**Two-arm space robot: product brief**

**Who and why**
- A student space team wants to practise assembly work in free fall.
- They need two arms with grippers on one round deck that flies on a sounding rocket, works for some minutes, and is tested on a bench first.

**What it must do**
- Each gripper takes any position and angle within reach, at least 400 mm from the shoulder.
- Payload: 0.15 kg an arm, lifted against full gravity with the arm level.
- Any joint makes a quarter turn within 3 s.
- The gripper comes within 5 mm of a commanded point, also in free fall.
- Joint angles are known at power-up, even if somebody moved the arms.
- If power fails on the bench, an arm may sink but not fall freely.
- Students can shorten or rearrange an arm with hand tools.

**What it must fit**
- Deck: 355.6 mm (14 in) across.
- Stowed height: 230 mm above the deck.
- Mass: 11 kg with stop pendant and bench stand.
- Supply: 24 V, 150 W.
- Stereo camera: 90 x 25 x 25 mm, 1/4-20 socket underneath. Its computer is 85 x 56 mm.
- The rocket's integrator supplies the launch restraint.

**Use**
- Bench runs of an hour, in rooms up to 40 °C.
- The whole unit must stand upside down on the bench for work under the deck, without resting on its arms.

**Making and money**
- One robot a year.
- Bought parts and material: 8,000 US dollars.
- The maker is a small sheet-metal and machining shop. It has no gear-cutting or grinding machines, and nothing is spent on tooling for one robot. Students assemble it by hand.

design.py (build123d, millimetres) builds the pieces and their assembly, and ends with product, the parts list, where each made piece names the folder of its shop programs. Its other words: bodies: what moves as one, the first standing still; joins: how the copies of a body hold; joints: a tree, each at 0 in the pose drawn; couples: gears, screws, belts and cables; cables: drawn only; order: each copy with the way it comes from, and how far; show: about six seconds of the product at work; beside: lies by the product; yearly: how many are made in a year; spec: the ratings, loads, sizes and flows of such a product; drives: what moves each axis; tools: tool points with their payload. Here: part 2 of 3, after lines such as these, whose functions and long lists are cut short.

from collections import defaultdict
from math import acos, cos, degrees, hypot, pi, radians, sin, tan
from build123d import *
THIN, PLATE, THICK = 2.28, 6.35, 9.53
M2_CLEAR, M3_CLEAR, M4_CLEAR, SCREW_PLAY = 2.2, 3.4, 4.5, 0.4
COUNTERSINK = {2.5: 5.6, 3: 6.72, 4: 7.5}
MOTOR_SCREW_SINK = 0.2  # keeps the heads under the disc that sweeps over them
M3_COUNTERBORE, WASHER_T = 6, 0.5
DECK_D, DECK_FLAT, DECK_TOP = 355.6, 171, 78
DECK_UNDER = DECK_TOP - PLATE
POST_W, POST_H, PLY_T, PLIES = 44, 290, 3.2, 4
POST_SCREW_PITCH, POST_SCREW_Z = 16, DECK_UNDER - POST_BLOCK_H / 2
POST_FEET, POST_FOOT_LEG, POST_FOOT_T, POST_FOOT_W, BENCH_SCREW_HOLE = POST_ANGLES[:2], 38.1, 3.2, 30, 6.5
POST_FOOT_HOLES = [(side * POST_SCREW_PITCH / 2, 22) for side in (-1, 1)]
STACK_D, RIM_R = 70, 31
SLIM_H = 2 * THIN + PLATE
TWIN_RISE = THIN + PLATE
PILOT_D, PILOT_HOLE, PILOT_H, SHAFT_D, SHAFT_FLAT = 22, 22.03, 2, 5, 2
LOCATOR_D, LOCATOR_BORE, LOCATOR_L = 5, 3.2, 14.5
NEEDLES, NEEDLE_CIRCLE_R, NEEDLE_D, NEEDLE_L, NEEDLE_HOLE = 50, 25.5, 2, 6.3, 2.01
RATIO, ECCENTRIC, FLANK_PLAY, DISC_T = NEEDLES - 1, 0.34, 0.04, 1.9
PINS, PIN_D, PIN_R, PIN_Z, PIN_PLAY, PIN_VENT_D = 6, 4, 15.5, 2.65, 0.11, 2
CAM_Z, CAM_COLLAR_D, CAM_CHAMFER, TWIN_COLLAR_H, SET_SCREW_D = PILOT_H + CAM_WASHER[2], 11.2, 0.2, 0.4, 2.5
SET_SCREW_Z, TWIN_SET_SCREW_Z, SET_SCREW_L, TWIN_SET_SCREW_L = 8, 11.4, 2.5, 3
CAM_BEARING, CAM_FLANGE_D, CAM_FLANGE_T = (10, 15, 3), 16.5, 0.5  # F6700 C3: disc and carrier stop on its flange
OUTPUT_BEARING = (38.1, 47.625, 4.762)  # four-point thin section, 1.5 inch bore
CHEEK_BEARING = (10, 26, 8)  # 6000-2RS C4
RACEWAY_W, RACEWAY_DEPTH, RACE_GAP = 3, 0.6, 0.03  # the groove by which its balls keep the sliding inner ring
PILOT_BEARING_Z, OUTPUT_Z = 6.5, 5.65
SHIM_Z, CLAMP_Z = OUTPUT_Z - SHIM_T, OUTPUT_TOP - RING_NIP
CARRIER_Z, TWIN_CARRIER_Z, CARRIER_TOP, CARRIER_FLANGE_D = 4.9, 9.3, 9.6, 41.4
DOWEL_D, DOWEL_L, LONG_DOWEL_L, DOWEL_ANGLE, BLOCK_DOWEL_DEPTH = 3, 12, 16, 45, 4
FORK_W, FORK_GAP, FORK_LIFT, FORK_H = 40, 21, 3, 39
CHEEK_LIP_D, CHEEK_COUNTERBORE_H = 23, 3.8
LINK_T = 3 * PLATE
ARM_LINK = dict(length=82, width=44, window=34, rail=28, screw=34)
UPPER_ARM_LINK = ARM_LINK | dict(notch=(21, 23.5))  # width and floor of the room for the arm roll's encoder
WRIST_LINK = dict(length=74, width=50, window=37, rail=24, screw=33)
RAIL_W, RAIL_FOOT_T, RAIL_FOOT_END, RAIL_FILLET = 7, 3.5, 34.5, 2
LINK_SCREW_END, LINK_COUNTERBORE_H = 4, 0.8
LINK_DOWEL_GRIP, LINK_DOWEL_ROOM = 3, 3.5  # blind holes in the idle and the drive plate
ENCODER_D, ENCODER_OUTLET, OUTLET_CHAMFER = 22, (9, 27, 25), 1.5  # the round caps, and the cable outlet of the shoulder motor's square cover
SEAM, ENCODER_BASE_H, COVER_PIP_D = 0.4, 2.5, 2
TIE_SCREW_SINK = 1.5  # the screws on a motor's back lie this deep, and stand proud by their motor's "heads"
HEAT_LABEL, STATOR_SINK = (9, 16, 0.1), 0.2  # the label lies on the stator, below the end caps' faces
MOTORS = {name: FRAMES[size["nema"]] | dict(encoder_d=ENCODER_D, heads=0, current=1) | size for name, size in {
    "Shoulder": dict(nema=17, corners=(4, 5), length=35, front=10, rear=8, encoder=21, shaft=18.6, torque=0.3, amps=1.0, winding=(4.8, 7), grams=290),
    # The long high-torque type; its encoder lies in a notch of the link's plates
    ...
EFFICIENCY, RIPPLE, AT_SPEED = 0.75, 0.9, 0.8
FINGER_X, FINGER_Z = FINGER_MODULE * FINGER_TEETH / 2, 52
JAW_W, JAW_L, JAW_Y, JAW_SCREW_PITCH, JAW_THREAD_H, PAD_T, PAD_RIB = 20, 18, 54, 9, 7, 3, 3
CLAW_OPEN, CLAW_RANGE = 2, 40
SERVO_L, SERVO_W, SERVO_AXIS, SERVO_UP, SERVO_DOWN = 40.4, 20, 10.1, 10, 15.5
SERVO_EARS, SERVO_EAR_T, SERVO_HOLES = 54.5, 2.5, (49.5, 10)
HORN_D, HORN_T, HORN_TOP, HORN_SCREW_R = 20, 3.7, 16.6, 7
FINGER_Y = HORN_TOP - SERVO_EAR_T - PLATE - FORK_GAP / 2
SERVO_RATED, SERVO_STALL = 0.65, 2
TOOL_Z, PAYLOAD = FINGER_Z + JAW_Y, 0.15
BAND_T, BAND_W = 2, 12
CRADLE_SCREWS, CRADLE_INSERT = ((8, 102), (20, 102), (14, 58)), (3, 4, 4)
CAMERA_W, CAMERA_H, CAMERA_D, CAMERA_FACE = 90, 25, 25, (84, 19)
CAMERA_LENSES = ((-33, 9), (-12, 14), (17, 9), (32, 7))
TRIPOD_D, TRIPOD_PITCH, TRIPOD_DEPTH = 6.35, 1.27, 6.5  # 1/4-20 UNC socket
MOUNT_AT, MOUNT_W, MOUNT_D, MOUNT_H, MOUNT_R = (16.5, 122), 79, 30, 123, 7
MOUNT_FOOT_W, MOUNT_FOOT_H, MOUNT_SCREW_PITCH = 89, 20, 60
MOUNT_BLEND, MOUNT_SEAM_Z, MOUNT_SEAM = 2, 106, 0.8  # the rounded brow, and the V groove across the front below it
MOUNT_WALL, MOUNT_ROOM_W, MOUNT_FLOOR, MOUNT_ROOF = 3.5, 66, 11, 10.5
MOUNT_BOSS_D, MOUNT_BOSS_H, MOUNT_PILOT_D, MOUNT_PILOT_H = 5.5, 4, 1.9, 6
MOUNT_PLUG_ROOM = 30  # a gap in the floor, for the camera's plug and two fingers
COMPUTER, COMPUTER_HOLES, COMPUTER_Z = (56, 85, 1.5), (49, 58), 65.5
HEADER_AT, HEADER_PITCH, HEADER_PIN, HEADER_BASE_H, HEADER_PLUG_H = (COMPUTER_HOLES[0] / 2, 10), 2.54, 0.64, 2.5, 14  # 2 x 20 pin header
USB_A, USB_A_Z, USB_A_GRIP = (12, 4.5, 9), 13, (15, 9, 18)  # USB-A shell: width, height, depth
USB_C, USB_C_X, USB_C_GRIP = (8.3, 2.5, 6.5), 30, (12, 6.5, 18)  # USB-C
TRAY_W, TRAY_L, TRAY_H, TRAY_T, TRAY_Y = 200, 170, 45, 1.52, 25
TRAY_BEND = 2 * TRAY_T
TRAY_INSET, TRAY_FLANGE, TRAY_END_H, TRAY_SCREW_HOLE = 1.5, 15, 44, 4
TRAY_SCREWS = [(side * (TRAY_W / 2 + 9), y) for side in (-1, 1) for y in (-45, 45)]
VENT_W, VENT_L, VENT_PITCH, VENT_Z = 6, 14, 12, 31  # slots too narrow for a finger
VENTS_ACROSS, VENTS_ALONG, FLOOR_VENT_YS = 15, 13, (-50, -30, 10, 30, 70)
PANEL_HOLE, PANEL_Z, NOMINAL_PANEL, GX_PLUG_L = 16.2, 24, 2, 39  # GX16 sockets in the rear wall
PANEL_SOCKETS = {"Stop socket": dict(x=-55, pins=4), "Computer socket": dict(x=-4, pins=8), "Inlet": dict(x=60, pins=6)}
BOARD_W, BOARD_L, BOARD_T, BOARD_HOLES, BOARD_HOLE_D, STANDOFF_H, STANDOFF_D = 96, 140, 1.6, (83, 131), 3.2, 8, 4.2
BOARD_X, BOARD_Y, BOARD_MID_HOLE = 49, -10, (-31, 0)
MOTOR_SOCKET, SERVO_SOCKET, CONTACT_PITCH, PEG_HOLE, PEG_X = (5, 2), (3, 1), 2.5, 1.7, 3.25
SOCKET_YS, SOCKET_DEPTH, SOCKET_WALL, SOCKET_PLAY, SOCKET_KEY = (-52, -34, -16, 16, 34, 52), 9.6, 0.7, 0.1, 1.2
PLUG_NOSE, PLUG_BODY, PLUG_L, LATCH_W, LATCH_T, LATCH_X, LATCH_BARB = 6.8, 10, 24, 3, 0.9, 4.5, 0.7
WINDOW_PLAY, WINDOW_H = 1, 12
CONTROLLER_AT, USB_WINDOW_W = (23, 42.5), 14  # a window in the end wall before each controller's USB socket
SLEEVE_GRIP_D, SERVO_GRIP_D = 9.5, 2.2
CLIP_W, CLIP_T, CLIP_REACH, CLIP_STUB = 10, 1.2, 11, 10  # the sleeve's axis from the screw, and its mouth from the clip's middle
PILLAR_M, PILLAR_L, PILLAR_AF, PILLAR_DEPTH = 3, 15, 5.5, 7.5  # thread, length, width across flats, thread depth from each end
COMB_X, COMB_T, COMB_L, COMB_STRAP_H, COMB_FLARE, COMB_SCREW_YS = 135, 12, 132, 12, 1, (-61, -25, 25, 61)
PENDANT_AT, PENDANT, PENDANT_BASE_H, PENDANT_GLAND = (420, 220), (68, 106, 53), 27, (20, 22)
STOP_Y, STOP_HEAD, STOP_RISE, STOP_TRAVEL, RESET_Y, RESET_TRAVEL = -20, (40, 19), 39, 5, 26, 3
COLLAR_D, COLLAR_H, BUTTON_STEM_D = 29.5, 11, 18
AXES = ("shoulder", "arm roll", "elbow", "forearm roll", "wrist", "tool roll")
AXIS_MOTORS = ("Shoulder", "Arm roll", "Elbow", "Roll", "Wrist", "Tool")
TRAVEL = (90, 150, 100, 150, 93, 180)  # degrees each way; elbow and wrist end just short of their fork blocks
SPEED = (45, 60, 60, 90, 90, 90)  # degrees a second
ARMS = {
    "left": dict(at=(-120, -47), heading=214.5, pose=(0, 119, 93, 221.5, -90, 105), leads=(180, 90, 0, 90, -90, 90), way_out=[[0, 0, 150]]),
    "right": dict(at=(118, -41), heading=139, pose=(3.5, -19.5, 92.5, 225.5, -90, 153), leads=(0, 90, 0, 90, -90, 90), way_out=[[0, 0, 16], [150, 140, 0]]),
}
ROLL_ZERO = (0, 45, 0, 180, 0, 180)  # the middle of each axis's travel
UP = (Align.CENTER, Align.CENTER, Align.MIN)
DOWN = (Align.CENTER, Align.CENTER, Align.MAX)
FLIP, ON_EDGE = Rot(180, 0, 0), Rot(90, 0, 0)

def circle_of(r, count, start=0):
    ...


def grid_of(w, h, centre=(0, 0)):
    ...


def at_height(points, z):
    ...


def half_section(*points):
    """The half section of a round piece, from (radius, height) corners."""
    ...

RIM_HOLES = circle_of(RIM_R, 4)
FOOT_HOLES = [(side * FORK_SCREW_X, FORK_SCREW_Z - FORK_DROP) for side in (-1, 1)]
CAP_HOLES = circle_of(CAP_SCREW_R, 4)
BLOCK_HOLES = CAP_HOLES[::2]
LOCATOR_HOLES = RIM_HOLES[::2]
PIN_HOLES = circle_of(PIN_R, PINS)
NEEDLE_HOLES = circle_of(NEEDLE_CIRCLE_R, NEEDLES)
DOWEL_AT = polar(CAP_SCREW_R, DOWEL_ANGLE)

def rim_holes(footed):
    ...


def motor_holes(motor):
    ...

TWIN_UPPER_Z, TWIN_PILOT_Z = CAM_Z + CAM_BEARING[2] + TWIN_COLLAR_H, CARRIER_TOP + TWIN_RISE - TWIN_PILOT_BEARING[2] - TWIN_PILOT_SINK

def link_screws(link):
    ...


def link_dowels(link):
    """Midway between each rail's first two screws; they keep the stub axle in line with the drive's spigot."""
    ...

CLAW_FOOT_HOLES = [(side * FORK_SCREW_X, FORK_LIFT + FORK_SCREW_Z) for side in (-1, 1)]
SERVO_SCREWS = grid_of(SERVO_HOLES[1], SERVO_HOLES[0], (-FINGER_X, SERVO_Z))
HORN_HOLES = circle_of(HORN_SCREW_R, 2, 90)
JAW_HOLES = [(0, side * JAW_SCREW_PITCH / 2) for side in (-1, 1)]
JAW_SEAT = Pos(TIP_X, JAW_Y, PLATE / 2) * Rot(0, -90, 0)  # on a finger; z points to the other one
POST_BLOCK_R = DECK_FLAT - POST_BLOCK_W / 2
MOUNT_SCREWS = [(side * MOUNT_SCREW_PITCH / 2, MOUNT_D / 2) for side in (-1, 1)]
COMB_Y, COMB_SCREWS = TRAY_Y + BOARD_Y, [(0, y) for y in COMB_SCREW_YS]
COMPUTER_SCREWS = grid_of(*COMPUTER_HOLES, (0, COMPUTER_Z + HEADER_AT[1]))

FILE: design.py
def make_camera_mount():
    """The front face lies on y = 0; the computer's room is open at the back."""
    room_h = MOUNT_H - MOUNT_FLOOR - MOUNT_ROOF
    with BuildPart() as mount:
        with BuildSketch(Plane.XZ) as front:
            Rectangle(MOUNT_W, MOUNT_H, align=(Align.CENTER, Align.MIN))
            fillet(front.vertices().group_by(Axis.Y)[-1], MOUNT_R)
            Rectangle(MOUNT_FOOT_W, MOUNT_FOOT_H, align=(Align.CENTER, Align.MIN))
        extrude(amount=-MOUNT_D)
        fillet(mount.faces().sort_by(Axis.Y)[0].edges().filter_by(lambda edge: edge.center().Z > MOUNT_FOOT_H + 1), MOUNT_BLEND)
        with BuildSketch(Plane.YZ):
            with Locations((0, MOUNT_SEAM_Z)):
                RegularPolygon(MOUNT_SEAM, 4)
        extrude(amount=MOUNT_W, both=True, mode=Mode.SUBTRACT)
        with BuildSketch(Plane.XZ.offset(-MOUNT_WALL)):
            with Locations((0, MOUNT_FLOOR + room_h / 2)):
                RectangleRounded(MOUNT_ROOM_W, room_h, 2)
            Rectangle(MOUNT_PLUG_ROOM, 2 * MOUNT_FLOOR, align=(Align.CENTER, Align.MIN))
        extrude(amount=-MOUNT_D, mode=Mode.SUBTRACT)
        with BuildSketch(Plane.XZ.offset(-MOUNT_WALL)):
            with Locations(*COMPUTER_SCREWS):
                Circle(MOUNT_BOSS_D / 2)
        extrude(amount=-MOUNT_BOSS_H)
        with BuildSketch(Plane.XZ.offset(-MOUNT_WALL - MOUNT_BOSS_H)):
            with Locations(*COMPUTER_SCREWS):
                Circle(MOUNT_PILOT_D / 2)
        extrude(amount=MOUNT_PILOT_H, mode=Mode.SUBTRACT)
        with Locations(*MOUNT_SCREWS):
            Cylinder(2.5, 8, align=UP, mode=Mode.SUBTRACT)  # M4 heat-set inserts
        with Locations(*[Plane.YZ.offset(MOUNT_W / 2) * Pos(spot) for spot in CRADLE_SCREWS]):
            Hole(CRADLE_INSERT[1] / 2, CRADLE_INSERT[2] + 1)  # M3 heat-set inserts
        with Locations(Plane((0, CAMERA_D / 2, MOUNT_H - MOUNT_ROOF), z_dir=(0, 0, -1))):
            CounterBoreHole(3.4, 5.25, TRIPOD_DEPTH, MOUNT_ROOF)
    return mount.part


def tray_wall(reach, height, flange):
    """A wall's section, from the floor's edge at +x: up, and out again if it has a flange."""
    with BuildSketch() as wall:
        with Locations((reach - TRAY_BEND, TRAY_BEND)):
            Circle(TRAY_BEND)
            Circle(TRAY_BEND - TRAY_T, mode=Mode.SUBTRACT)
            Rectangle(TRAY_BEND, TRAY_BEND, align=(Align.MIN, Align.MAX), mode=Mode.INTERSECT)
        with Locations((reach, TRAY_BEND)):
            Rectangle(TRAY_T, height - TRAY_BEND * (2 if flange else 1), align=(Align.MAX, Align.MIN))
        if flange:
            with Locations((reach + TRAY_BEND - TRAY_T, height - TRAY_BEND)):
                corner = Rectangle(TRAY_BEND, TRAY_BEND, align=(Align.MAX, Align.MIN), mode=Mode.PRIVATE)
                bend = Circle(TRAY_BEND, mode=Mode.PRIVATE) - Circle(TRAY_BEND - TRAY_T, mode=Mode.PRIVATE)
            add(corner & bend)
            with Locations((reach + TRAY_BEND - TRAY_T, height)):
                Rectangle(flange - TRAY_BEND + TRAY_T, TRAY_T, align=(Align.MIN, Align.MAX))
    return wall.sketch


BOARD_SCREWS = [*grid_of(*BOARD_HOLES), BOARD_MID_HOLE]
STANDOFF_SPOTS = [(side * (BOARD_X - x), BOARD_Y + y) for side in (-1, 1) for x, y in BOARD_SCREWS]
# Air comes in under and behind the boards, and leaves high in the front and side walls
VENT_XS, VENT_YS = ([VENT_PITCH * (k - (count - 1) / 2) for k in range(count)] for count in (VENTS_ACROSS, VENTS_ALONG))
FLOOR_VENTS = [(x, y) for y in FLOOR_VENT_YS for x in VENT_XS]


def socket_size(contacts, rows):
    """Width and height of a Nano-Fit header."""
    return (contacts - 1) * CONTACT_PITCH + 3.4, rows * CONTACT_PITCH + 2.3


EDGE_SOCKETS = [*(("Motor", MOTOR_SOCKET, y) for y in SOCKET_YS), ("Servo", SERVO_SOCKET, 0)]
WINDOWS = [(BOARD_Y + y, socket_size(*kind)[0] + 2 * WINDOW_PLAY) for _, kind, y in EDGE_SOCKETS]  # middle along the wall, and width
WINDOW_Z = STANDOFF_H + BOARD_T - WINDOW_PLAY + WINDOW_H / 2
USB_WINDOW_X = CONTROLLER_AT[0] - BOARD_X


def make_tray():
    floor_w, floor_l = TRAY_W - 2 * TRAY_BEND, TRAY_L - 2 * TRAY_BEND
    with BuildPart() as tray:
        Box(floor_w, floor_l, TRAY_T, align=UP)
        for turn in (0, 180):
            extrude(Rot(0, 0, turn) * (Plane.XZ * tray_wall(TRAY_W / 2, TRAY_H, TRAY_FLANGE)), amount=floor_l / 2 - TRAY_INSET, both=True)
            extrude(Rot(0, 0, turn) * (Plane.YZ * tray_wall(TRAY_L / 2, TRAY_END_H, 0)), amount=floor_w / 2 - TRAY_INSET, both=True)
        with Locations(*TRAY_SCREWS):
            Hole(TRAY_SCREW_HOLE / 2)
        with Locations(*STANDOFF_SPOTS):
            Hole(STANDOFF_D / 2)
        with BuildSketch(Plane.YZ):
            for y, width in WINDOWS:
                with Locations((y, WINDOW_Z)):
                    RectangleRounded(width, WINDOW_H, WINDOW_PLAY)
            with Locations(*[(y, VENT_Z) for y in VENT_YS]):
                SlotOverall(VENT_L, VENT_W, rotation=90)
        extrude(amount=TRAY_W, both=True, mode=Mode.SUBTRACT)
        for side in (-1, 1):
            with BuildSketch(Plane.XZ.offset(-side * TRAY_L / 2)):
                with Locations((side * USB_WINDOW_X, WINDOW_Z)):
                    RectangleRounded(USB_WINDOW_W, WINDOW_H, WINDOW_PLAY)
            extrude(amount=side * TRAY_BEND, mode=Mode.SUBTRACT)
        with Locations(*[Plane.XZ.offset(-TRAY_L / 2) * Pos(socket["x"], PANEL_Z) for socket in PANEL_SOCKETS.values()]):
            Cylinder(PANEL_HOLE / 2, TRAY_BEND, align=UP, mode=Mode.SUBTRACT)
        with BuildSketch():
            with Locations(*FLOOR_VENTS):
                SlotOverall(VENT_L, VENT_W, rotation=90)
        extrude(amount=TRAY_T, mode=Mode.SUBTRACT)
        with BuildSketch(Plane.XZ.offset(TRAY_L / 2)):
            with Locations(*[(x, VENT_Z) for x in VENT_XS]):
                SlotOverall(VENT_L, VENT_W, rotation=90)
        extrude(amount=-TRAY_BEND, mode=Mode.SUBTRACT)
    return tray.part


COMB_H = TRAY_H - STANDOFF_H - BOARD_T - socket_size(*MOTOR_SOCKET)[1] / 2  # from the deck down to the plugs' axes


def comb_half(height):
    """One arm's leads lie along x, half in its face on z = 0."""
    with BuildPart() as half:
        Box(COMB_T, COMB_L, height, align=UP)
        with BuildSketch(Plane.YZ):
            for kind, _, y in EDGE_SOCKETS:
                with Locations((y, 0)):
                    Circle((SLEEVE_GRIP_D if kind == "Motor" else SERVO_GRIP_D) / 2)
        extrude(amount=COMB_T, both=True, mode=Mode.SUBTRACT)
        chamfer(half.edges().filter_by(GeomType.CIRCLE), COMB_FLARE)
        with Locations(*COMB_SCREWS):
            Hole(M3_CLEAR / 2)
    return half.part


def make_cable_comb():
    return comb_half(COMB_H)


def make_comb_strap():
    return comb_half(COMB_STRAP_H)


def make_driver_board():
    with BuildPart() as board:
        Box(BOARD_W, BOARD_L, BOARD_T, align=UP)
        with Locations(*BOARD_SCREWS):
            Hole(BOARD_HOLE_D / 2)
        for _, (contacts, _), y in EDGE_SOCKETS:  # for the sockets' pegs
            with Locations((PEG_X - BOARD_W / 2, y)):
                with GridLocations(0, (contacts - 1) * CONTACT_PITCH, 1, 2):
                    Hole(PEG_HOLE / 2)
    return board.part


# ---------------------------------------------------------------- bought units

def motor_slice(side, corner, top, height):
    with BuildPart() as block:
        with Locations((0, 0, top)):
            Box(side, side, height, align=DOWN)
        chamfer(block.edges().filter_by(Axis.Z), corner)
    return block.part


def rotor_span(motor):
    size = MOTORS[motor]
    return size["side"] * 0.28, -size["front"], size["length"] - size["front"] - size["rear"]


def make_motor_case(motor):
    """End caps, stator and encoder; the flange lies on z = 0, and the leads leave at +x."""
    size = MOTORS[motor]
    side, length, front, rear = size["side"], size["length"], size["front"], size["rear"]
    (rotor_r, rotor_top, rotor_h), (cap_corner, stator_corner) = rotor_span(motor), size["corners"]
    with BuildPart() as case:
        add(motor_slice(side, cap_corner, 0, front))
        add(motor_slice(side - 0.4, stator_corner, -front, rotor_h))
        add(motor_slice(side, cap_corner, rear - length, rear))
        Cylinder(PILOT_D / 2, PILOT_H, align=UP)
        if motor == "Shoulder":
            add(motor_slice(side, cap_corner, -length, size["encoder"]))
            with BuildSketch(Plane.XZ):
                out, wide, long = ENCODER_OUTLET
                top, end = 2 - length, 2 - length - long + 4
                Polygon((0, end), (side / 2 + out - 2, end), (side / 2 + out, end + 2), (side / 2 + out, top), (0, top), align=None)
            extrude(amount=wide / 2, both=True)
            chamfer(case.faces().sort_by(Axis.X)[-1].edges().filter_by(Axis.Z), OUTLET_CHAMFER)
            with BuildSketch(Plane.YZ.offset(side / 2)):  # the seam where the outlet is clipped to the cover
                with Locations((0, (top + end) / 2)):
                    Rectangle(wide, top - end)
                    Rectangle(wide - 2 * SEAM, top - end - 2 * SEAM, mode=Mode.SUBTRACT)
            extrude(amount=SEAM, mode=Mode.SUBTRACT)
            with Locations((0, 0, -length)):  # the seam round the cover and its outlet
                Box(2 * side, 2 * side, SEAM, align=DOWN, mode=Mode.SUBTRACT)
                Box(side / 2 + out - SEAM, wide - 2 * SEAM, SEAM, align=(Align.MIN, Align.CENTER, Align.MAX))
            add(motor_slice(side - 2 * SEAM, cap_corner, -length, SEAM))
            with BuildSketch(Plane.XY.offset(-length - size["encoder"])):
                Circle(side / 2 - 1)
                Circle(side / 2 - 3, mode=Mode.SUBTRACT)
                with Locations(*tie_screw_spots(motor)):
                    Circle(2.4)
            extrude(amount=TIE_SCREW_SINK, mode=Mode.SUBTRACT)
            with Locations((0, 0, -length - size["encoder"])):
                Cylinder(COVER_PIP_D / 2, SEAM, align=UP, mode=Mode.SUBTRACT)
        else:
            if size["encoder"]:
                with Locations((0, 0, -length)):
                    Cylinder(size["encoder_d"] / 2, size["encoder"], align=DOWN)
                fillet(case.edges().sort_by(Axis.Z)[0], 0.8)
                with BuildSketch(Plane.XY.offset(-length - ENCODER_BASE_H)):  # the seam between the cap and its base
                    Circle(size["encoder_d"] / 2)
                    Circle(size["encoder_d"] / 2 - SEAM, mode=Mode.SUBTRACT)
                extrude(amount=-SEAM, mode=Mode.SUBTRACT)
            with Locations(*at_height(tie_screw_spots(motor), -length)):
                Cylinder(size["screw"] * 0.8, TIE_SCREW_SINK, align=UP, mode=Mode.SUBTRACT)
        with Locations((0, 0, rotor_top)):
            Cylinder(rotor_r + 0.2, rotor_h, align=DOWN, mode=Mode.SUBTRACT)
        with Locations((0, 0, PILOT_H)):
            Hole(SHAFT_D / 2 + 0.05, length - 2)
        with Locations(*motor_holes(motor)):
            Hole(size["screw"] / 2, size["tapped"])
    return case.part


def tie_screw_spots(motor):
    return circle_of(18, 4)[1:] if motor == "Shoulder" else motor_holes(motor)


def make_motor_screws(motor):
    """The cross-recessed pan heads on the motor's back."""
    size = MOTORS[motor]
    back = size["length"] + (size["encoder"] if motor == "Shoulder" else 0)
    with BuildPart() as heads:
        crowns = at_height(tie_screw_spots(motor), -back - size["heads"])
        with Locations(*crowns):
            Cylinder(size["screw"] * 0.75, TIE_SCREW_SINK + size["heads"], align=UP)
        fillet(heads.edges().group_by(Axis.Z)[0], size["screw"] / 4)
        with Locations(*crowns):
            for turn in (0, 90):
                Box(size["screw"], 0.6, 0.8, rotation=(0, 0, turn), align=UP, mode=Mode.SUBTRACT)
    return heads.part


def make_motor_rotor(motor):
    size = MOTORS[motor]
    rotor_r, rotor_top, rotor_h = rotor_span(motor)
    with BuildPart() as rotor:
        with Locations((0, 0, size["shaft"])):
            Cylinder(SHAFT_D / 2, size["shaft"] + size["length"] - 4.2, align=DOWN)
        with Locations((0, 0, rotor_top - 0.1)):
            Cylinder(rotor_r, rotor_h - 0.2, align=DOWN)
        with Locations((SHAFT_FLAT, 0, size["shaft"])):
            Box(SHAFT_D, SHAFT_D, size["shaft"] - 4, align=(Align.MIN, Align.CENTER, Align.MAX), mode=Mode.SUBTRACT)
    return rotor.part


def ring_wall(bearing):
    return (bearing[1] - bearing[0]) / 2 * 0.3


def ball_track(shoulder, width, gap=0):
    """The half section of the balls' track below the inner ring's shoulder."""
    floor, low, high = shoulder - RACEWAY_DEPTH, (width - RACEWAY_W) / 2 + gap, (width + RACEWAY_W) / 2 - gap
    return half_section((floor, low), (shoulder, low), (shoulder, high), (floor, high))


def make_inner_ring(bearing, grooved=False):
    bore, _, width = bearing
    shoulder = bore / 2 + min(ring_wall(bearing), 1.6)
    with BuildPart() as ring:
        Cylinder(shoulder, width, align=UP)
        Hole(bore / 2)
        if grooved:
            revolve(ball_track(shoulder, width), Axis.Z, mode=Mode.SUBTRACT)
    return ring.part


def make_outer_ring(bearing, sealed=False, flanged=False):
    bore, outside, width = bearing
    wall = min(ring_wall(bearing), 1.6)
    inner, race, rim, recess = bore / 2 + wall + RACE_GAP, outside / 2 - wall, outside / 2, 1 if sealed else 0.3
    with BuildPart() as ring:
        revolve(half_section((inner, recess), (race, recess), (race, 0), (rim - 0.15, 0), (rim, 0.15), (rim, width - 0.15), (rim - 0.15, width),
                             (race, width), (race, width - recess), (inner, width - recess)), Axis.Z)
        if sealed:
            revolve(ball_track(inner, width, RACE_GAP), Axis.Z)
        if flanged:
            revolve(half_section((race, 0), (CAM_FLANGE_D / 2, 0), (CAM_FLANGE_D / 2, CAM_FLANGE_T), (race, CAM_FLANGE_T)), Axis.Z)
    return ring.part


def make_ring_needles():
    """One ring's needle rollers; their rounded ends lead them in past the discs."""
    with BuildPart() as needle:
        Cylinder(NEEDLE_D / 2, NEEDLE_L, align=UP)
        chamfer(needle.edges().filter_by(GeomType.CIRCLE), CAM_CHAMFER)
    with BuildPart() as needles:
        with Locations(*NEEDLE_HOLES):
            add(needle.part)
    return needles.part


def make_bearing_seals(bearing):
    bore, outside, width = bearing
    with BuildPart() as seals:
        for z in (0.2, width - 1):
            with Locations((0, 0, z)):
                Cylinder(outside / 2 - 1.6, 0.8, align=UP)
        Hole(bore / 2 + 1.65)
    return seals.part


def make_servo_case():
    """The ears' underside lies on z = 0 and the output on the z axis; the long end is at -y."""
    with BuildPart() as case:
        with Locations((0, SERVO_AXIS - SERVO_L / 2, -SERVO_DOWN)):
            Box(SERVO_W, SERVO_L, SERVO_DOWN + SERVO_UP, align=UP)
        fillet(case.edges().filter_by(Axis.Z), 2)
        with BuildSketch():
            with Locations((0, SERVO_AXIS - SERVO_L / 2)):
                RectangleRounded(SERVO_W, SERVO_EARS, 1.6)
                with GridLocations(SERVO_HOLES[1], SERVO_HOLES[0], 2, 2):
                    Circle(2.2, mode=Mode.SUBTRACT)
        extrude(amount=SERVO_EAR_T)
        with Locations((0, 0, SERVO_UP)):
            Cylinder(6.5, 1.6, align=UP)
            Cylinder(3, 4, mode=Mode.SUBTRACT)
    return case.part


def make_servo_horn():
    with BuildPart() as horn:
        with Locations((0, 0, HORN_TOP)):
            Cylinder(HORN_D / 2, HORN_T, align=DOWN)
            Cylinder(2.95, HORN_TOP - SERVO_UP + 1.9, align=DOWN)
        with Locations(*at_height(HORN_HOLES, HORN_TOP)):
            Hole(3 / 2, HORN_T)
    return horn.part


def make_grip_pad():
    with BuildPart() as pad:
        Box(JAW_W, JAW_L, PAD_T, align=UP)
        with Locations((0, 0, PAD_T)):
            with GridLocations(0, PAD_RIB, 1, JAW_L // PAD_RIB - 1):
                Box(JAW_W, PAD_RIB / 3, PAD_T / 2, mode=Mode.SUBTRACT)
    return pad.part


def make_heat_label():
    with BuildPart() as label:
        Box(*HEAT_LABEL, align=UP)
    return label.part


def make_wrist_band():
    with BuildPart() as band:
        Cylinder(STACK_D / 2 + BAND_T, BAND_W, align=UP)
        fillet(band.edges().filter_by(GeomType.CIRCLE), 1)
        Hole(STACK_D / 2 - 0.1)
    return band.part


def make_camera_case():
    """The front lies on y = 0 and the underside on z = 0."""
    with BuildPart() as case:
        with BuildSketch(Plane.XZ):
            with Locations((0, CAMERA_H / 2)):
                SlotOverall(CAMERA_W, CAMERA_H)
        extrude(amount=-CAMERA_D)
        fillet(case.faces().filter_by(Plane.XZ).edges(), 2)
        with BuildSketch(Plane.XZ):
            with Locations((0, CAMERA_H / 2)):
                SlotOverall(*CAMERA_FACE)
        extrude(amount=-1.5, mode=Mode.SUBTRACT)
        with Locations((0, CAMERA_D * 0.7, CAMERA_H)):
            with GridLocations(3.3, 5, 19, 2):
                Box(1.4, 3.6, 3, mode=Mode.SUBTRACT)  # two rows of vents
        with Locations((0, CAMERA_D / 2, 0)):
            Cylinder(TRIPOD_D / 2, TRIPOD_DEPTH, align=UP, mode=Mode.SUBTRACT)
        with BuildSketch(Plane.XZ.offset(-CAMERA_D)):
            with Locations((USB_C_X, CAMERA_H / 2)):
                SlotOverall(*USB_C[:2])
        extrude(amount=USB_C[2], mode=Mode.SUBTRACT)
    return case.part

def make_camera_face():
    with BuildPart() as face:
        with BuildSketch(Plane.XZ.offset(-0.2)):
            with Locations((0, CAMERA_H / 2)):
                SlotOverall(*CAMERA_FACE)
            for x, d in CAMERA_LENSES:
                with Locations((x, CAMERA_H / 2)):
                    Circle(d / 2, mode=Mode.SUBTRACT)
        extrude(amount=-1.3)
    return face.part


def make_camera_lenses():
    with BuildPart() as lenses:
        with BuildSketch(Plane.XZ.offset(-0.7)):
            for x, d in CAMERA_LENSES:
                with Locations((x, CAMERA_H / 2)):
                    Circle(d / 2)
        extrude(amount=-0.8)
    return lenses.part


HEADER_PINS = [(HEADER_PITCH * (i - 0.5), HEADER_PITCH * (j - 9.5)) for i in range(2) for j in range(20)][1:]  # the missing pin keys the plug


def make_computer():
    """Single-board computer: its sockets at -y, its memory card under the other end."""
    width, length, thick = COMPUTER
    with BuildPart() as computer:
        Box(width, length, thick, align=UP)
        with Locations(*grid_of(*COMPUTER_HOLES, (0, HEADER_AT[1]))):
            Hole(1.35)
        with Locations((0, 9 - length / 2, thick)):
            with GridLocations(18, 0, 3, 1):
                Box(14.5, 18, 15.5, align=UP)
        with Locations(Pos(0, -length / 2, USB_A_Z) * ON_EDGE):
            Box(*USB_A, align=DOWN, mode=Mode.SUBTRACT)
        with Locations((0, 10, thick)):
            Box(15, 15, 2.4, align=UP)
        with Locations((0, length / 2 - 5, 0)):
            Box(11, 15, 1.4, align=DOWN)
        with Locations((*HEADER_AT, thick)):
            Box(2 * HEADER_PITCH, 20 * HEADER_PITCH, HEADER_BASE_H, align=UP)
            with Locations(*HEADER_PINS):
                Box(HEADER_PIN, HEADER_PIN, HEADER_BASE_H + 6, align=UP)
    return computer.part


def make_header_plug():
    with BuildPart() as plug:
        Box(2 * HEADER_PITCH, 20 * HEADER_PITCH, HEADER_PLUG_H, align=UP)
        with Locations(*HEADER_PINS):
            Box(HEADER_PIN, HEADER_PIN, 7, align=UP, mode=Mode.SUBTRACT)
    return plug.part


def make_usb_a_plug():
    """Angled: the socket's mouth lies on z = 0, and the cable leaves at +y."""
    width, thick, length = USB_A_GRIP
    with BuildPart() as plug:
        with Locations((0, -thick / 2, 2)):
            Box(width, length, thick, align=(Align.CENTER, Align.MIN, Align.MIN))
        fillet(plug.edges().filter_by(Axis.Y), 2)
        with Locations((0, 0, -USB_A[2])):
            Box(*USB_A[:2], USB_A[2] + 2, align=UP)
    return plug.part


def make_usb_c_plug():
    """Straight: the socket's mouth lies on z = 0."""
    with BuildPart() as plug:
        with BuildSketch():
            SlotOverall(*USB_C_GRIP[:2])
        extrude(amount=USB_C_GRIP[2])
        with BuildSketch():
            SlotOverall(*USB_C[:2])
        extrude(amount=-USB_C[2])
    return plug.part


def make_stop_base():
    """The pendant's lower half, with the lead's gland at +y."""
    (width, length, _), (gland_d, gland_l) = PENDANT, PENDANT_GLAND
    with BuildPart() as base:
        Box(width, length, PENDANT_BASE_H, align=UP)
        fillet(base.edges().filter_by(Axis.Z), 5)
        with BuildSketch(Plane.XZ.offset(-length / 2)):
            with Locations((0, PENDANT_BASE_H / 2)):
                RegularPolygon(gland_d / 2, 6, major_radius=False)
        extrude(amount=-gland_l)
    return base.part


def make_stop_body():
    """The pendant's lid, with a collar for each button."""
    width, length, height = PENDANT
    with BuildPart() as body:
        with Locations((0, 0, height)):
            Box(width, length, height - PENDANT_BASE_H, align=DOWN)
        fillet(body.edges().filter_by(Axis.Z), 5)
        fillet(body.edges().group_by(Axis.Z)[-1], 2)
        with Locations(*at_height(grid_of(width - 13, length - 13), height)):
            Hole(3, 1.5)  # sunk lid screws
        with Locations((0, STOP_Y, height), (0, RESET_Y, height)):
            Cylinder(COLLAR_D / 2, COLLAR_H, align=UP)
            Cylinder(BUTTON_STEM_D / 2 + 0.05, COLLAR_H, align=UP, mode=Mode.SUBTRACT)
    return body.part


def make_stop_head():
    """40 mm mushroom; z = 0 is the lid's top."""
    d, height = STOP_HEAD
    with BuildPart() as head:
        with Locations((0, 0, STOP_RISE)):
            Cylinder(d / 2, height, align=DOWN)
        fillet(head.edges().group_by(Axis.Z)[-1], height / 2)
        with Locations((0, 0, STOP_TRAVEL)):
            Cylinder(BUTTON_STEM_D / 2, STOP_RISE - height, align=UP)
    return head.part


def make_reset_button():
    """Flush in its collar, so that a palm on the stop can't press it."""
    with BuildPart() as button:
        with Locations((0, 0, RESET_TRAVEL)):
            Cylinder(BUTTON_STEM_D / 2, COLLAR_H - RESET_TRAVEL, align=UP)
        fillet(button.edges().group_by(Axis.Z)[-1], 1)
    return button.part


def make_panel_nut():
    with BuildPart() as nut:
        with BuildSketch(Plane.XY.offset(NOMINAL_PANEL)):
            RegularPolygon(9, 6, major_radius=False)
            Circle(8.04, mode=Mode.SUBTRACT)
        extrude(amount=2)
    return nut.part


def panel_pins(socket):
    count = PANEL_SOCKETS[socket]["pins"]
    return circle_of(3.8, count, 45) if count == 4 else [*circle_of(3.8, count - 1, 90 + 180 / (count - 1)), (0, 0)]


def make_panel_socket(socket):
    """GX16: its flange bears on the panel's back at z = 0."""
    with BuildPart() as shell:
        revolve(half_section((0, -7.5), (8, -7.5), (8, -2.5), (9.5, -2.5), (9.5, 0), (8, 0), (8, 11.5), (6.6, 11.5), (6.6, 1), (0, 1)), Axis.Z)
        with Locations((0, 6.3, 1)):
            Box(2, 1.2, 10.5, align=UP, mode=Mode.SUBTRACT)  # keyway
        with Locations(*at_height(panel_pins(socket), -12)):
            Cylinder(0.5, 21.5, align=UP)
    return shell.part


def make_panel_plug(socket):
    """GX16 with its ring screwed home, in its socket's coordinates."""
    end = 1 + GX_PLUG_L
    with BuildPart() as plug:
        revolve(half_section((0, 1), (6.45, 1), (6.45, 11.5), (8.04, 11.5), (8.04, 4.5), (9.5, 4.5), (9.5, 15), (8.5, 15), (8.5, end - 11),
                             (5.5, end - 8), (5.5, end), (0, end)), Axis.Z)
        with Locations((0, 6.25, 1)):
            Box(1.8, 0.9, 10.5, align=UP)  # key
        with Locations((0, 0, end - 3.5)):
            Box(17, 5, 5)  # cable clamp
        with Locations(*at_height(panel_pins(socket), 1)):
            Cylinder(0.53, 9, align=UP, mode=Mode.SUBTRACT)
    return plug.part


def keyed_section(kind, inset):
    """The mating outline of a board socket, on the plane of its mouth; one corner is cut off."""
    width, height = socket_size(*kind)
    with BuildSketch(Plane.YZ) as section:
        with Locations((0, height / 2)):
            outline = Rectangle(width - 2 * inset, height - 2 * inset)
        chamfer(outline.vertices().sort_by_distance((width, 0))[0], SOCKET_KEY)
    return section.sketch


def make_board_socket(kind):
    """It stands on z = 0, its mouth on x = 0 and the latch's barb on top."""
    width, height = socket_size(*kind)
    with BuildPart() as socket:
        Box(SOCKET_DEPTH, width, height, align=(Align.MIN, Align.CENTER, Align.MIN))
        extrude(keyed_section(kind, SOCKET_WALL), amount=PLUG_NOSE + SOCKET_PLAY, mode=Mode.SUBTRACT)
        with BuildSketch(Plane.XZ):
            Polygon((LATCH_X - 3 * LATCH_BARB, height), (LATCH_X, height), (LATCH_X, height + LATCH_BARB), align=None)
        extrude(amount=LATCH_W / 2, both=True)
    return socket.part


def make_board_plug(kind, lead_d):
    """In its socket's coordinates: nose, body, a rocking latch, and the shrunk boot that grips the lead."""
    width, height = socket_size(*kind)
    arm, hook, post = height + LATCH_BARB + SOCKET_PLAY, LATCH_X + SOCKET_PLAY, 2 - PLUG_BODY
    with BuildPart() as plug:
        extrude(keyed_section(kind, SOCKET_WALL + SOCKET_PLAY), amount=PLUG_NOSE)
        Box(PLUG_BODY, width, height, align=(Align.MAX, Align.CENTER, Align.MIN))
        with BuildSketch(Plane.XZ):
            Polygon((post, height), (post + LATCH_T, height), (post + LATCH_T, arm), (hook, arm), (hook, arm - LATCH_BARB), (hook + 3 * LATCH_BARB, arm),
                    (hook + 3 * LATCH_BARB, arm + LATCH_T), (post - 5, arm + LATCH_T), (post - 5, arm), (post, arm), align=None)
        extrude(amount=LATCH_W / 2, both=True)
        with BuildSketch(Plane.YZ.offset(-PLUG_BODY)):
            with Locations((0, height / 2)):
                RectangleRounded(width - 0.4, height - 0.4, 1.5)
        with BuildSketch(Plane.YZ.offset(-PLUG_L)):
            with Locations((0, height / 2)):
                RectangleRounded(lead_d + 1, lead_d + 1, lead_d / 2)
        loft()
    return plug.part


# ---------------------------------------------------------------- standard parts

def make_socket_screw(d, length):
    head, key = {2: (3.8, 1.5), 3: (5.5, 2.5), 4: (7, 3), TRIPOD_D: (9.5, 4.76)}[d]
    with BuildPart() as screw:
        Cylinder(head / 2, d, align=UP)
        Cylinder(d / 2, length, align=DOWN)
        with BuildSketch(Plane.XY.offset(d)):
            RegularPolygon(key / 2, 6, major_radius=False)
        extrude(amount=-0.55 * d, mode=Mode.SUBTRACT)
    return screw.part


def make_countersunk_screw(d, length, cross=False):
    head = COUNTERSINK[d] / 2
    with BuildPart() as screw:
        revolve(half_section((0, 0), (head, 0), (d / 2, d / 2 - head), (d / 2, -length), (0, -length)), Axis.Z)
        with BuildSketch():
            if cross:
                Rectangle(d, 0.9)
                Rectangle(0.9, d)
            else:
                RegularPolygon({2.5: 1.5, 3: 2}[d] / 2, 6, major_radius=False)
        extrude(amount=-0.44 * d, mode=Mode.SUBTRACT)
    return screw.part


def make_pan_screw(d, length):
    head, height = {2.2: (4.2, 1.8), 3: (5.6, 2.4)}[d]
    with BuildPart() as screw:
        Cylinder(head / 2, height, align=UP)
        fillet(screw.edges().sort_by(Axis.Z)[-1], height / 2)
        Cylinder(d / 2, length, align=DOWN)
        with Locations((0, 0, height)):
            for turn in (0, 90):
                Box(d, 0.7, height, rotation=(0, 0, turn), mode=Mode.SUBTRACT)
    return screw.part


def make_set_screw(length):
    with BuildPart() as screw:
        Cylinder(SET_SCREW_D / 2, length, align=DOWN)
        chamfer(screw.edges().sort_by(Axis.Z)[0], 0.3)
        with BuildSketch():
            RegularPolygon(0.65, 6, major_radius=False)
        extrude(amount=-1, mode=Mode.SUBTRACT)
    return screw.part


def make_nut(d):
    across, height = {2: (4, 1.6), 3: (5.5, 2.4)}[d]
    with BuildPart() as nut:
        with BuildSketch():
            RegularPolygon(across / 2, 6, major_radius=False)
            Circle(d / 2, mode=Mode.SUBTRACT)
        extrude(amount=height)
    return nut.part


def make_sleeve(bore, outside, height, align=UP):
    """Washer, shim, clinch standoff or heat-set insert."""
    with BuildPart() as sleeve:
        Cylinder(outside / 2, height, align=align)
        Hole(bore / 2)
    return sleeve.part


CLIP_LOOP = (CLIP_REACH, CLIP_T + SLEEVE_GRIP_D / 2)


def make_sleeve_clip():
    """A P-clip with its two legs screwed shut on z = 0; the sleeve runs along y."""
    with BuildPart() as clip:
        with BuildSketch():
            Circle(CLIP_W / 2)
            Rectangle(CLIP_REACH, CLIP_W, align=(Align.MIN, Align.CENTER))
        extrude(amount=2 * CLIP_T)
        Hole(M3_CLEAR / 2)
        with Locations(Plane.XZ * Pos(CLIP_LOOP)):
            Cylinder(SLEEVE_GRIP_D / 2 + CLIP_T, CLIP_W)
            Hole(SLEEVE_GRIP_D / 2)
    return clip.part


def make_clip_pillar():
    with BuildPart() as pillar:
        Cylinder(0.59 * PILLAR_AF, PILLAR_L, align=UP)
        chamfer(pillar.edges().filter_by(GeomType.CIRCLE), 0.08 * PILLAR_AF)  # turned ends, which cut the hexagon's corners
        with BuildSketch():
            RegularPolygon(PILLAR_AF / 2, 6, major_radius=False, rotation=30)
        extrude(amount=PILLAR_L, mode=Mode.INTERSECT)
        with Locations((0, 0, 0), (0, 0, PILLAR_L - PILLAR_DEPTH)):
            Cylinder(PILLAR_M / 2, PILLAR_DEPTH, align=UP, mode=Mode.SUBTRACT)  # threads, at their major diameter
    return pillar.part


def make_dowel(d, length):
    """ISO 8734, with a 15 degree lead at each end."""
    lead = {3: 0.5, 4: 0.63}[d]
    tip = d / 2 - lead * tan(radians(15))
    with BuildPart() as dowel:
        revolve(half_section((0, 0), (tip, 0), (d / 2, lead), (d / 2, length - lead), (tip, length), (0, length)), Axis.Z)
    return dowel.part


# ---------------------------------------------------------------- layout

# The bolt that carries each moving motor's sleeve clip, and the clip's turn on it
CLIPS = {
    "left arm roll": (RIM_HOLES[3], 125), "left elbow": (FOOT_HOLES[1], 15), "left forearm roll": (RIM_HOLES[1], 225),
    "left wrist": (FOOT_HOLES[0], 85), "left tool roll": (RIM_HOLES[2], 240),
    "right arm roll": (RIM_HOLES[3], 55), "right elbow": (FOOT_HOLES[1], 335), "right forearm roll": (RIM_HOLES[0], 305),
    "right wrist": (FOOT_HOLES[0], 180), "right tool roll": (RIM_HOLES[2], 235),
}

places, bodies = defaultdict(list), defaultdict(list, frame=[])
joins, joints, couples, drives, tools, frames = [], [], [], [], [], {}


def put(piece, place, body="frame"):
    places[piece].append(place)
    bodies[body].append(copy := f"{piece}-{len(places[piece])}")
    return copy


def put_each(piece, frame, spots, z, body="frame", turn=Location()):
    return [put(piece, frame * Pos(x, y, z) * turn, body) for x, y in spots]


def point(frame, x=0, y=0, z=0):
    return list((frame * Pos(x, y, z)).position)


def way(frame, x=0, y=0, z=1):
    return list(Vector(point(frame, x, y, z)) - frame.position)


def step(copies, frame=Location(), travel=25, toward=(0, 0, 1)):
    """Puts the copies in from the side of the frame that `toward` names."""
    return {"put": [copies] if isinstance(copies, str) else list(copies), "from": way(frame, *toward), "travel": travel}


def under(copies, frame=Location(), travel=25):
    return step(copies, frame, travel, (0, 0, -1))


def first(*copies):
    return {"put": list(copies)}


def group(name, *steps):
    return {"group": name, "steps": list(steps)}


def hinge(name, on, moves, frame, z=0, span=None):
    joints.append({"name": name, "type": "hinge", "on": on, "moves": moves, "at": point(frame, z=z), "axis": way(frame), **({"range": span} if span else {})})


def put_bearing(name, place, outer_body, inner_body):
    return put(f"{name} outer ring", place, outer_body), put(f"{name} inner ring", place, inner_body)


def lay_nuts(joint, stack, spots, z, body):
    """The nuts on a stack's motor side. Beside a motor that moves, one bolt takes a pillar instead, whose clip holds the sleeve."""
    spot, turn = CLIPS.get(joint, (None, 0))
    steps = [under(put_each("Nut", stack, [other for other in spots if other != spot], z, body, FLIP), stack, 10)]
    if spot in spots:
        foot = stack * Pos(*spot, z) * FLIP
        seat = frames[f"{joint} clip"] = foot * Pos(0, 0, PILLAR_L) * Rot(0, 0, turn)
        for piece, place in (("Clip pillar", foot), ("Sleeve clip", seat), ("Washer", seat * Pos(0, 0, 2 * CLIP_T)),
                             ("Clip screw", seat * Pos(0, 0, 2 * CLIP_T + WASHER_T))):
            steps.append(step(put(piece, place, body), foot, 10))
    return steps


def lay_gearbox(name, stack, motor, angle, leads, fixed, moving, span, speed):
    """One joint from motor to cap, in the frame of the motor's face. `angle` is the output's; returns the steps that build it."""
    footed, twin, small = motor in ("Shoulder", "Elbow", "Wrist"), motor in ("Shoulder", "Elbow"), motor in ("Arm roll", "Roll")
    rise, size, rotor_body = TWIN_RISE * twin, MOTORS[motor], f"{name} rotor"
    output, input_ = stack * Rot(0, 0, angle), stack * Rot(0, 0, -RATIO * angle)
    hinge(name, fixed, moving, stack, OUTPUT_Z + rise + OUTPUT_BEARING[2] / 2, span)
    hinge(rotor_body, fixed, rotor_body, stack)
    frames[f"{name} motor"] = stack * Rot(0, 0, leads)

    case, ties = (put(f"{motor} motor {part}", frames[f"{name} motor"], fixed) for part in ("case", "screws"))
    rotor = put(f"{motor} motor rotor", input_, rotor_body)
    plate = put({"Arm roll": "Roll", "Elbow": "Bend", "Wrist": "Bend"}.get(motor, motor) + " motor plate", stack, fixed)
    screws = put_each("Small motor screw" if small else "Motor screw", stack, motor_holes(motor), THIN - MOTOR_SCREW_SINK, fixed)
    steps = [first(case, ties, rotor), step(plate, stack), step(screws, stack)]
    if size["current"] == 1:  # motors at full current get hot; the label lies opposite the leads
        _, top, height = rotor_span(motor)
        spot = frames[f"{name} motor"] * Pos(STATOR_SINK - size["side"] / 2, 0, top - height / 2) * Rot(0, -90, 0)
        joins.append([label := put("Heat label", spot, fixed), case, "glue"])
        steps.append(step(label, spot, 10))
    peak = size["torque"] * size["current"] * RATIO * EFFICIENCY * RIPPLE
    drives.append({"joint": name, "by": [case, rotor], "rated": round(peak * AT_SPEED, 1), "peak": round(peak, 1), "speed": speed})

    washer, cam = put("Cam washer", stack * Pos(0, 0, PILOT_H), fixed), put("Twin cam" if twin else "Cam", input_, rotor_body)
    lock_at = (SHAFT_FLAT + TWIN_SET_SCREW_L, 0, TWIN_SET_SCREW_Z) if twin else (SHAFT_FLAT + SET_SCREW_L, 0, SET_SCREW_Z)
    lock = put("Long set screw" if twin else "Set screw", input_ * Pos(lock_at) * Rot(0, 90, 0), rotor_body)
    ring = put("Twin ring" if twin else "Wrist ring" if footed else "Roll ring", stack * Pos(0, 0, THIN), fixed)
    needles = put("Ring needles", stack * Pos(0, 0, THIN), fixed)
    cam_steps, discs = [first(cam)], []
    for k, (phase, z) in enumerate(((180, CAM_Z), (0, TWIN_UPPER_Z)) if twin else ((0, CAM_Z),)):
        disc_body, eccentric = f"{name} disc {k + 1}", input_ * Rot(0, 0, phase) * Pos(ECCENTRIC, 0, z)
        outer, inner = put_bearing("Cam bearing", eccentric, disc_body, rotor_body)
        discs.append(disc := put("Cycloid disc", eccentric * Pos(0, 0, CAM_FLANGE_T) * Rot(0, 0, NEEDLES * angle), disc_body))
        joins.extend([[inner, cam, "glue"], [outer, disc, "press"]])
        hinge(disc_body, rotor_body, disc_body, eccentric, CAM_BEARING[2] / 2)
        couples.append({"follows": disc_body, "drive": rotor_body, "ratio": -NEEDLES / RATIO, "between": [disc, needles], "planet": True})
        cam_steps += [group(disc_body, first(outer, inner), step(disc, stack)), (step if k else under)(f"@{disc_body}", stack)]
    steps += [step(washer, stack), group(f"{name} cam", *cam_steps), step(f"@{name} cam", stack), step(lock, input_, 40, (1, 0, 0))]

    steps += [step(ring, stack), step(needles, stack)]
    if twin:  # the locating sleeves are pressed flush into the bearing ring
        seat = put("Bearing ring", stack * Pos(0, 0, THIN + rise), fixed)
        sleeves = put_each("Locating sleeve", stack, LOCATOR_HOLES, THIN + PLATE + rise - LOCATOR_L, fixed)
        joins.extend([sleeve, seat, "press"] for sleeve in sleeves)
        steps += [step(put("Separator", stack * Pos(0, 0, TWIN_RISE), fixed), stack),
                  group(f"{name} ring", first(seat), step(sleeves, stack)), step(f"@{name} ring", stack)]
    steps.append(step(put("Outer shim", stack * Pos(0, 0, SHIM_Z + rise), fixed), stack))

    hub = put("Twin carrier" if twin else "Carrier", output, moving)
    pins = put_each("Long output pin" if twin else "Output pin", output, PIN_HOLES, PIN_Z, moving)
    pins += put_each("Long dowel" if twin else "Dowel", output, [DOWEL_AT], TWIN_CARRIER_Z if twin else CARRIER_Z, moving)
    pilot = put_bearing("Twin pilot bearing" if twin else "Cam bearing", stack * Pos(0, 0, TWIN_PILOT_Z if twin else PILOT_BEARING_Z), moving, rotor_body)
    main = put_bearing("Output bearing", stack * Pos(0, 0, OUTPUT_Z + rise), fixed, moving)
    shim = put("Inner shim", stack * Pos(0, 0, SHIM_Z + rise), moving)
    joins.extend([*([pin, hub, "press"] for pin in pins), [pilot[0], hub, "press"], [main[1], hub, "press"]])
    couples.insert(-len(discs), {"follows": rotor_body, "drive": name, "ratio": -RATIO, "between": [discs[-1], pins[0]], "planet": True})
    steps += [group(f"{name} carrier", first(hub), (step if twin else under)(pilot, stack), step(shim, stack), step(main, stack), under(pins, stack)),
              step(f"@{name} carrier", stack)]

    lid = put("Bend cover" if footed else "Roll cover", stack * Pos(0, 0, THIN + PLATE + rise), fixed)
    spots = rim_holes(True) if footed else RIM_HOLES[1::2]
    bolts = put_each("Long rim bolt" if twin else "Rim bolt", stack, spots, SLIM_H + rise, fixed)
    steps += [step(lid, stack), step(bolts, stack, 30)]
    if footed:
        steps.append(under(put_each("Washer", stack, spots, 0, fixed, FLIP), stack, 10))
    steps += lay_nuts(name, stack, spots, -WASHER_T * footed, fixed)
    steps.append(step(put("Bend cap" if footed else "Roll cap", output * Pos(0, 0, CLAMP_Z + rise), moving), stack))
    if not footed:
        steps.append(step(put_each("Cap screw", output, CAP_HOLES[1::2], SLIM_H + FORK_LIFT, moving), stack))
    return steps


def lay_block(base, body):
    """The fork block on a roll joint's cap, or on the shoulder foot."""
    block = put("Fork block", base * Pos(0, 0, FORK_LIFT), body)
    return [step(block, base), step(put_each("Block screw", base, BLOCK_HOLES, FORK_LIFT + THICK, body), base)]


def lay_segment(side, k, base, fixed):
    """A bending joint in its fork on `base`, its link, and the roll joint at the link's end.
    Returns the steps that build the link, those that close the fork round it, and the next base and body."""
    arm, bend, roll = ARMS[side], f"{side} {AXES[k]}", f"{side} {AXES[k + 1]}"
    bend_motor, roll_motor = AXIS_MOTORS[k:k + 2]
    plates, rail_name, link = {"Shoulder": ("Upper arm", "Arm rail", UPPER_ARM_LINK), "Elbow": ("Arm", "Arm rail", ARM_LINK),
                               "Wrist": ("Wrist", "Wrist rail", WRIST_LINK)}[bend_motor]
    bend_angle, roll_angle = -arm["pose"][k], arm["pose"][k + 1]
    stack_h = SLIM_H + TWIN_RISE * (bend_motor != "Wrist")
    fork = base * Pos(0, 0, FORK_H) * ON_EDGE  # z runs along the axis, from the stack to the cheek
    stack, middle = fork * Pos(0, 0, -FORK_GAP / 2 - stack_h), fork * Rot(0, 0, bend_angle)
    end = middle * Pos(0, link["length"], 0) * Rot(-90, 0, 0)
    next_base = end * Pos(0, 0, SLIM_H) * Rot(0, 0, roll_angle)
    span = lambda axis, angle: [ROLL_ZERO[axis] + way_ * TRAVEL[axis] - angle for way_ in (-1, 1)]
    frames[bend], frames[roll] = middle, next_base

    bend_steps = lay_gearbox(bend, stack, bend_motor, bend_angle, arm["leads"][k], fixed, bend, span(k, bend_angle), SPEED[k])
    roll_steps = lay_gearbox(roll, end, roll_motor, roll_angle, arm["leads"][k + 1], bend, roll, span(k + 1, roll_angle), SPEED[k + 1])

    drive = put(f"{plates} drive plate", middle * Pos(0, 0, -LINK_T / 2), bend)
    rails = [put(rail_name, middle * Rot(0, turn, 0) * Pos(0, 0, -PLATE / 2), bend) for turn in (0, 180)]
    idle = put(f"{plates} idle plate", middle * Pos(0, 0, PLATE / 2), bend)
    stub = put("Stub axle", middle * Pos(0, 0, LINK_T / 2), bend)
    dowels = put_each("Dowel", middle, link_dowels(link), PLATE / 2 + LINK_DOWEL_GRIP - DOWEL_L, bend)
    link_steps = [first(idle), step(stub, middle), under(dowels, middle), under(rails, middle), under(drive, middle),
                  step(put_each("Link screw", middle, link_screws(link), LINK_T / 2, bend), middle, 30),
                  under(put_each("Link nut", middle, link_screws(link), -LINK_T / 2, bend, FLIP), middle, 10),
                  group(roll, *roll_steps), step(f"@{roll}", end, 65),
                  step(put_each("Rail bolt", end, RIM_HOLES[::2], SLIM_H, bend), end),
                  *lay_nuts(roll, end, RIM_HOLES[::2], -RAIL_FOOT_T, bend),
                  *lay_block(next_base, roll),
                  group(bend, *bend_steps), under(f"@{bend}", middle),
                  step(put_each("Drive screw", middle, CAP_HOLES, PLATE - LINK_T / 2 - LINK_COUNTERBORE_H, bend), middle, 30)]

    cheek = put("Cheek", fork * Pos(0, 0, FORK_GAP / 2), fixed)
    seat = fork * Pos(0, 0, FORK_GAP / 2 + THICK - CHEEK_BEARING[2])
    outer, inner = put_bearing("Cheek bearing", seat, fixed, bend)
    seals = put("Cheek bearing seals", seat, fixed)
    joins.extend([*([pin, idle, "press"] for pin in (stub, *dowels)), [outer, cheek, "press"]])
    screws = put_each("Fork screw" if bend_motor == "Wrist" else "Long fork screw", fork, FOOT_HOLES, FORK_GAP / 2 + THICK - CHEEK_COUNTERBORE_H, fixed)
    fork_steps = [group(f"{bend} cheek", first(cheek), step((outer, inner, seals), fork)), step(f"@{bend} cheek", fork, 12),
                  step(screws, fork, 52), *lay_nuts(bend, stack, FOOT_HOLES, 0, fixed)]
    return link_steps, fork_steps, next_base, roll


def lay_finger(piece, place, body):
    """A finger with its jaw and pad; returns its copy and the steps that build it."""
    seat, finger = place * JAW_SEAT, put(piece, place, body)
    jaw, pad = put("Jaw", seat, body), put("Grip pad", seat * Pos(0, 0, THIN), body)
    joins.append([pad, jaw, "glue"])
    return finger, [first(finger), step(jaw, seat), step(put_each("Jaw screw", seat, JAW_HOLES, THIN, body), seat), step(pad, seat)]


def lay_claw(side, base, fixed):
    name, idler = f"{side} claw", f"{side} idle finger"
    plane = base * ON_EDGE  # the fingers lie in this plane; z points to the servo
    servo = plane * Pos(-FINGER_X, FINGER_Z, FORK_GAP / 2 + PLATE + SERVO_EAR_T) * Rot(0, 180, 0)
    driven, idle = servo * Rot(0, 0, -CLAW_OPEN), plane * Pos(FINGER_X, FINGER_Z, 0) * Rot(0, 0, -CLAW_OPEN)
    frames[f"{name} motor"] = servo
    plate = put("Servo plate", plane * Pos(0, 0, FORK_GAP / 2), fixed)
    case, horn = put("Servo case", servo, fixed), put("Servo horn", driven, name)
    finger, finger_steps = lay_finger("Driven finger", driven * Pos(0, 0, HORN_TOP), name)
    mate, mate_steps = lay_finger("Idle finger", idle * Pos(0, 0, -FINGER_Y - PLATE), idler)
    axle = put("Finger axle", idle * FLIP, idler)
    joins.append([axle, mate, "press"])
    hinge(name, fixed, name, servo * FLIP, -SERVO_UP, [-CLAW_OPEN, CLAW_RANGE - CLAW_OPEN])
    hinge(idler, fixed, idler, idle)
    couples.append({"follows": idler, "drive": name, "ratio": -1, "between": [mate, finger]})
    drives.append({"joint": name, "by": [case, horn], "rated": SERVO_RATED, "peak": SERVO_STALL, "speed": 300})
    tools.append({"on": plate, "at": point(base, z=TOOL_Z), "payload_kg": PAYLOAD})
    return [group(name, first(plate), step((case, horn), plane),
                  step(put_each("Servo screw", plane, SERVO_SCREWS, FORK_GAP / 2 + PLATE + SERVO_EAR_T, fixed), plane),
                  group(f"{side} driven finger", *finger_steps), under(f"@{side} driven finger", plane),
                  under(put_each("Horn screw", driven, HORN_HOLES, HORN_TOP + PLATE, name), plane),
                  group(idler, *mate_steps, step(axle, plane)), under(f"@{idler}", plane),
                  under(put("Claw cover", plane * Pos(0, 0, -FORK_GAP / 2 - THIN), fixed), plane)),
            step(f"@{name}", base, 15),
            step(put_each("Washer", plane, CLAW_FOOT_HOLES, FORK_GAP / 2 + PLATE, fixed), plane, 10),
            step(put_each("Claw screw", plane, CLAW_FOOT_HOLES, FORK_GAP / 2 + PLATE + WASHER_T, fixed), plane, 38),
            under(put_each("Washer", plane, CLAW_FOOT_HOLES, -FORK_GAP / 2 - THIN, fixed, FLIP), plane, 10),
            under(put_each("Nut", plane, CLAW_FOOT_HOLES, -FORK_GAP / 2 - THIN - WASHER_T, fixed, FLIP), plane, 10)]


def lay_arm(side):
    """The arm is built on the bench from the shoulder outward, and brought onto its fork block on the deck."""
    foot = Pos(*ARMS[side]["at"], DECK_TOP) * Rot(0, 0, ARMS[side]["heading"])
    joins.append([dowel := put("Dowel", foot * Pos(*DOWEL_AT, -PLATE)), deck_copy, "press"])
    foot_steps = [step(dowel), step(put("Shoulder foot", foot)), *lay_block(foot, "frame")]
    steps, shoulder_steps, base, body = lay_segment(side, 0, foot, "frame")
    for k in (2, 4):
        link_steps, fork_steps, next_base, body = lay_segment(side, k, base, body)
        steps += [group(link := f"{side} {AXES[k]} link", *link_steps), step(f"@{link}", base, 30), *fork_steps]
        base = next_base
    if side == "left":
        band = put("Wrist band", base * Pos(0, 0, -(SLIM_H + BAND_W) / 2), "left wrist")
        joins.append([band, f"Roll ring-{len(places['Roll ring'])}", "press"])  # stretched on
        steps.append(step(band, base))
    lowered = {"put": [f"@{side} arm"], "path": ARMS[side]["way_out"]}
    return [*foot_steps, group(f"{side} arm", *steps, *lay_claw(side, base, body)), lowered, *shoulder_steps]


def lay_post(angle):
    face = Rot(0, 0, angle + 90) * Pos(0, -DECK_FLAT, 0) * ON_EDGE  # z points outward
    block = put("Post block", Rot(0, 0, angle + 90) * Pos(0, -POST_BLOCK_R, POST_SCREW_Z))
    plies = [put("Post ply", face * Pos(0, 0, k * PLY_T)) for k in range(PLIES)]
    joins.extend([a, b, "glue"] for a, b in zip(plies, plies[1:]))
    screws = put_each("Post screw", face, [(s * POST_SCREW_PITCH / 2, POST_SCREW_Z) for s in (-1, 1)], PLIES * PLY_T)
    foot_steps = []
    if angle in POST_FEET:
        seat = face * Pos(0, 0, PLIES * PLY_T)
        foot_steps = [step(put("Post foot", seat), face), step(put_each("Foot screw", seat, POST_FOOT_HOLES, POST_FOOT_T), face),
                      under(put_each("Washer", face, POST_FOOT_HOLES, 0, turn=FLIP), face),
                      under(put_each("Nut", face, POST_FOOT_HOLES, -WASHER_T, turn=FLIP), face)]
    return under(block), [group(f"post {angle}", first(plies[0]), *(step(ply, face) for ply in plies[1:]), *foot_steps),
                          step(f"@post {angle}", face), step(screws, face, 30)]


def board_ports(side):
    """Each socket on a board's edge: its kind, and the frame of its mouth."""
    return [(name, frames[f"{side} board"] * Pos(-BOARD_W / 2, y, BOARD_T)) for name, _, y in EDGE_SOCKETS]

def lay_tray():
    """The tray is wired and screwed shut first; arms, computer and pendant plug into it from outside.
    Returns the steps that build it, and those that plug the arms in and clamp their leads."""
    tray = frames["tray"] = Pos(0, TRAY_Y, DECK_UNDER - TRAY_H)
    pan, standoffs = put("Tray", tray), put_each("Standoff", tray, STANDOFF_SPOTS, 0)
    joins.extend([standoff, pan, "press"] for standoff in standoffs)  # self-clinching
    steps, plug_steps = [first(pan), under(standoffs)], []
    for side, turn in zip(ARMS, (0, 180)):
        frame = frames[f"{side} board"] = tray * Pos(0, BOARD_Y, STANDOFF_H) * Rot(0, 0, turn) * Pos(-BOARD_X, 0, 0)
        board = put("Driver board", frame)
        sockets, plugs = ([put(f"{kind} {part}", mouth) for kind, mouth in board_ports(side)] for part in ("socket", "plug"))
        joins.extend([*([socket, board, "solder"] for socket in sockets), *([plug, socket, "snap"] for plug, socket in zip(plugs, sockets))])
        steps += [group(f"{side} board", first(board), step(sockets)), step(f"@{side} board", travel=50)]
        comb = frames[f"{side} comb"] = Pos(0, COMB_Y, DECK_UNDER - COMB_H) * Rot(0, 0, turn) * Pos(-COMB_X, 0, 0)
        plug_steps += [step(plugs, frame, 15, (-1, 0, 0)), step(put("Cable comb", comb), comb, 15, (-1, 0, 0)), under(put("Comb strap", comb * FLIP), travel=10),
                       under(put_each("Washer", comb, COMB_SCREWS, -COMB_STRAP_H, turn=FLIP), travel=10),
                       under(put_each("Comb screw", comb, COMB_SCREWS, -COMB_STRAP_H - WASHER_T, turn=FLIP), travel=52)]
    steps.append(step(put_each("Tray screw", tray, STANDOFF_SPOTS, STANDOFF_H + BOARD_T), travel=50))
    for name, socket in PANEL_SOCKETS.items():
        seat = frames[name] = tray * Pos(socket["x"], TRAY_L / 2 - TRAY_T, PANEL_Z) * Rot(-90, 0, 0)
        steps += [under(put(name, seat), seat, 14), step(put(f"{name} nut", seat * Pos(0, 0, TRAY_T - NOMINAL_PANEL)), seat)]
    return [group("tray", *steps), under("@tray"), under(put_each("Washer", tray, TRAY_SCREWS, TRAY_H - TRAY_T, turn=FLIP)),
            under(put_each("Tray screw", tray, TRAY_SCREWS, TRAY_H - TRAY_T - WASHER_T, turn=FLIP))], plug_steps


def lay_pendant():
    foot = frames["pendant"] = Pos(*PENDANT_AT, 0) * Rot(0, 0, 90)
    parts = [put("Stop base", foot), put("Stop body", foot)]
    for piece, body, y, travel in (("Stop head", "stop", STOP_Y, STOP_TRAVEL), ("Reset button", "reset", RESET_Y, RESET_TRAVEL)):
        parts.append(put(piece, top := foot * Pos(0, y, PENDANT[2]), body))
        joints.append({"name": body, "type": "slide", "on": "frame", "moves": body, "at": point(top, z=COLLAR_H - 2), "axis": [0, 0, -1], "range": [0, travel]})
    return parts, [step(parts), step(put("Stop plug", frames["Stop socket"]), frames["Stop socket"], 15)]
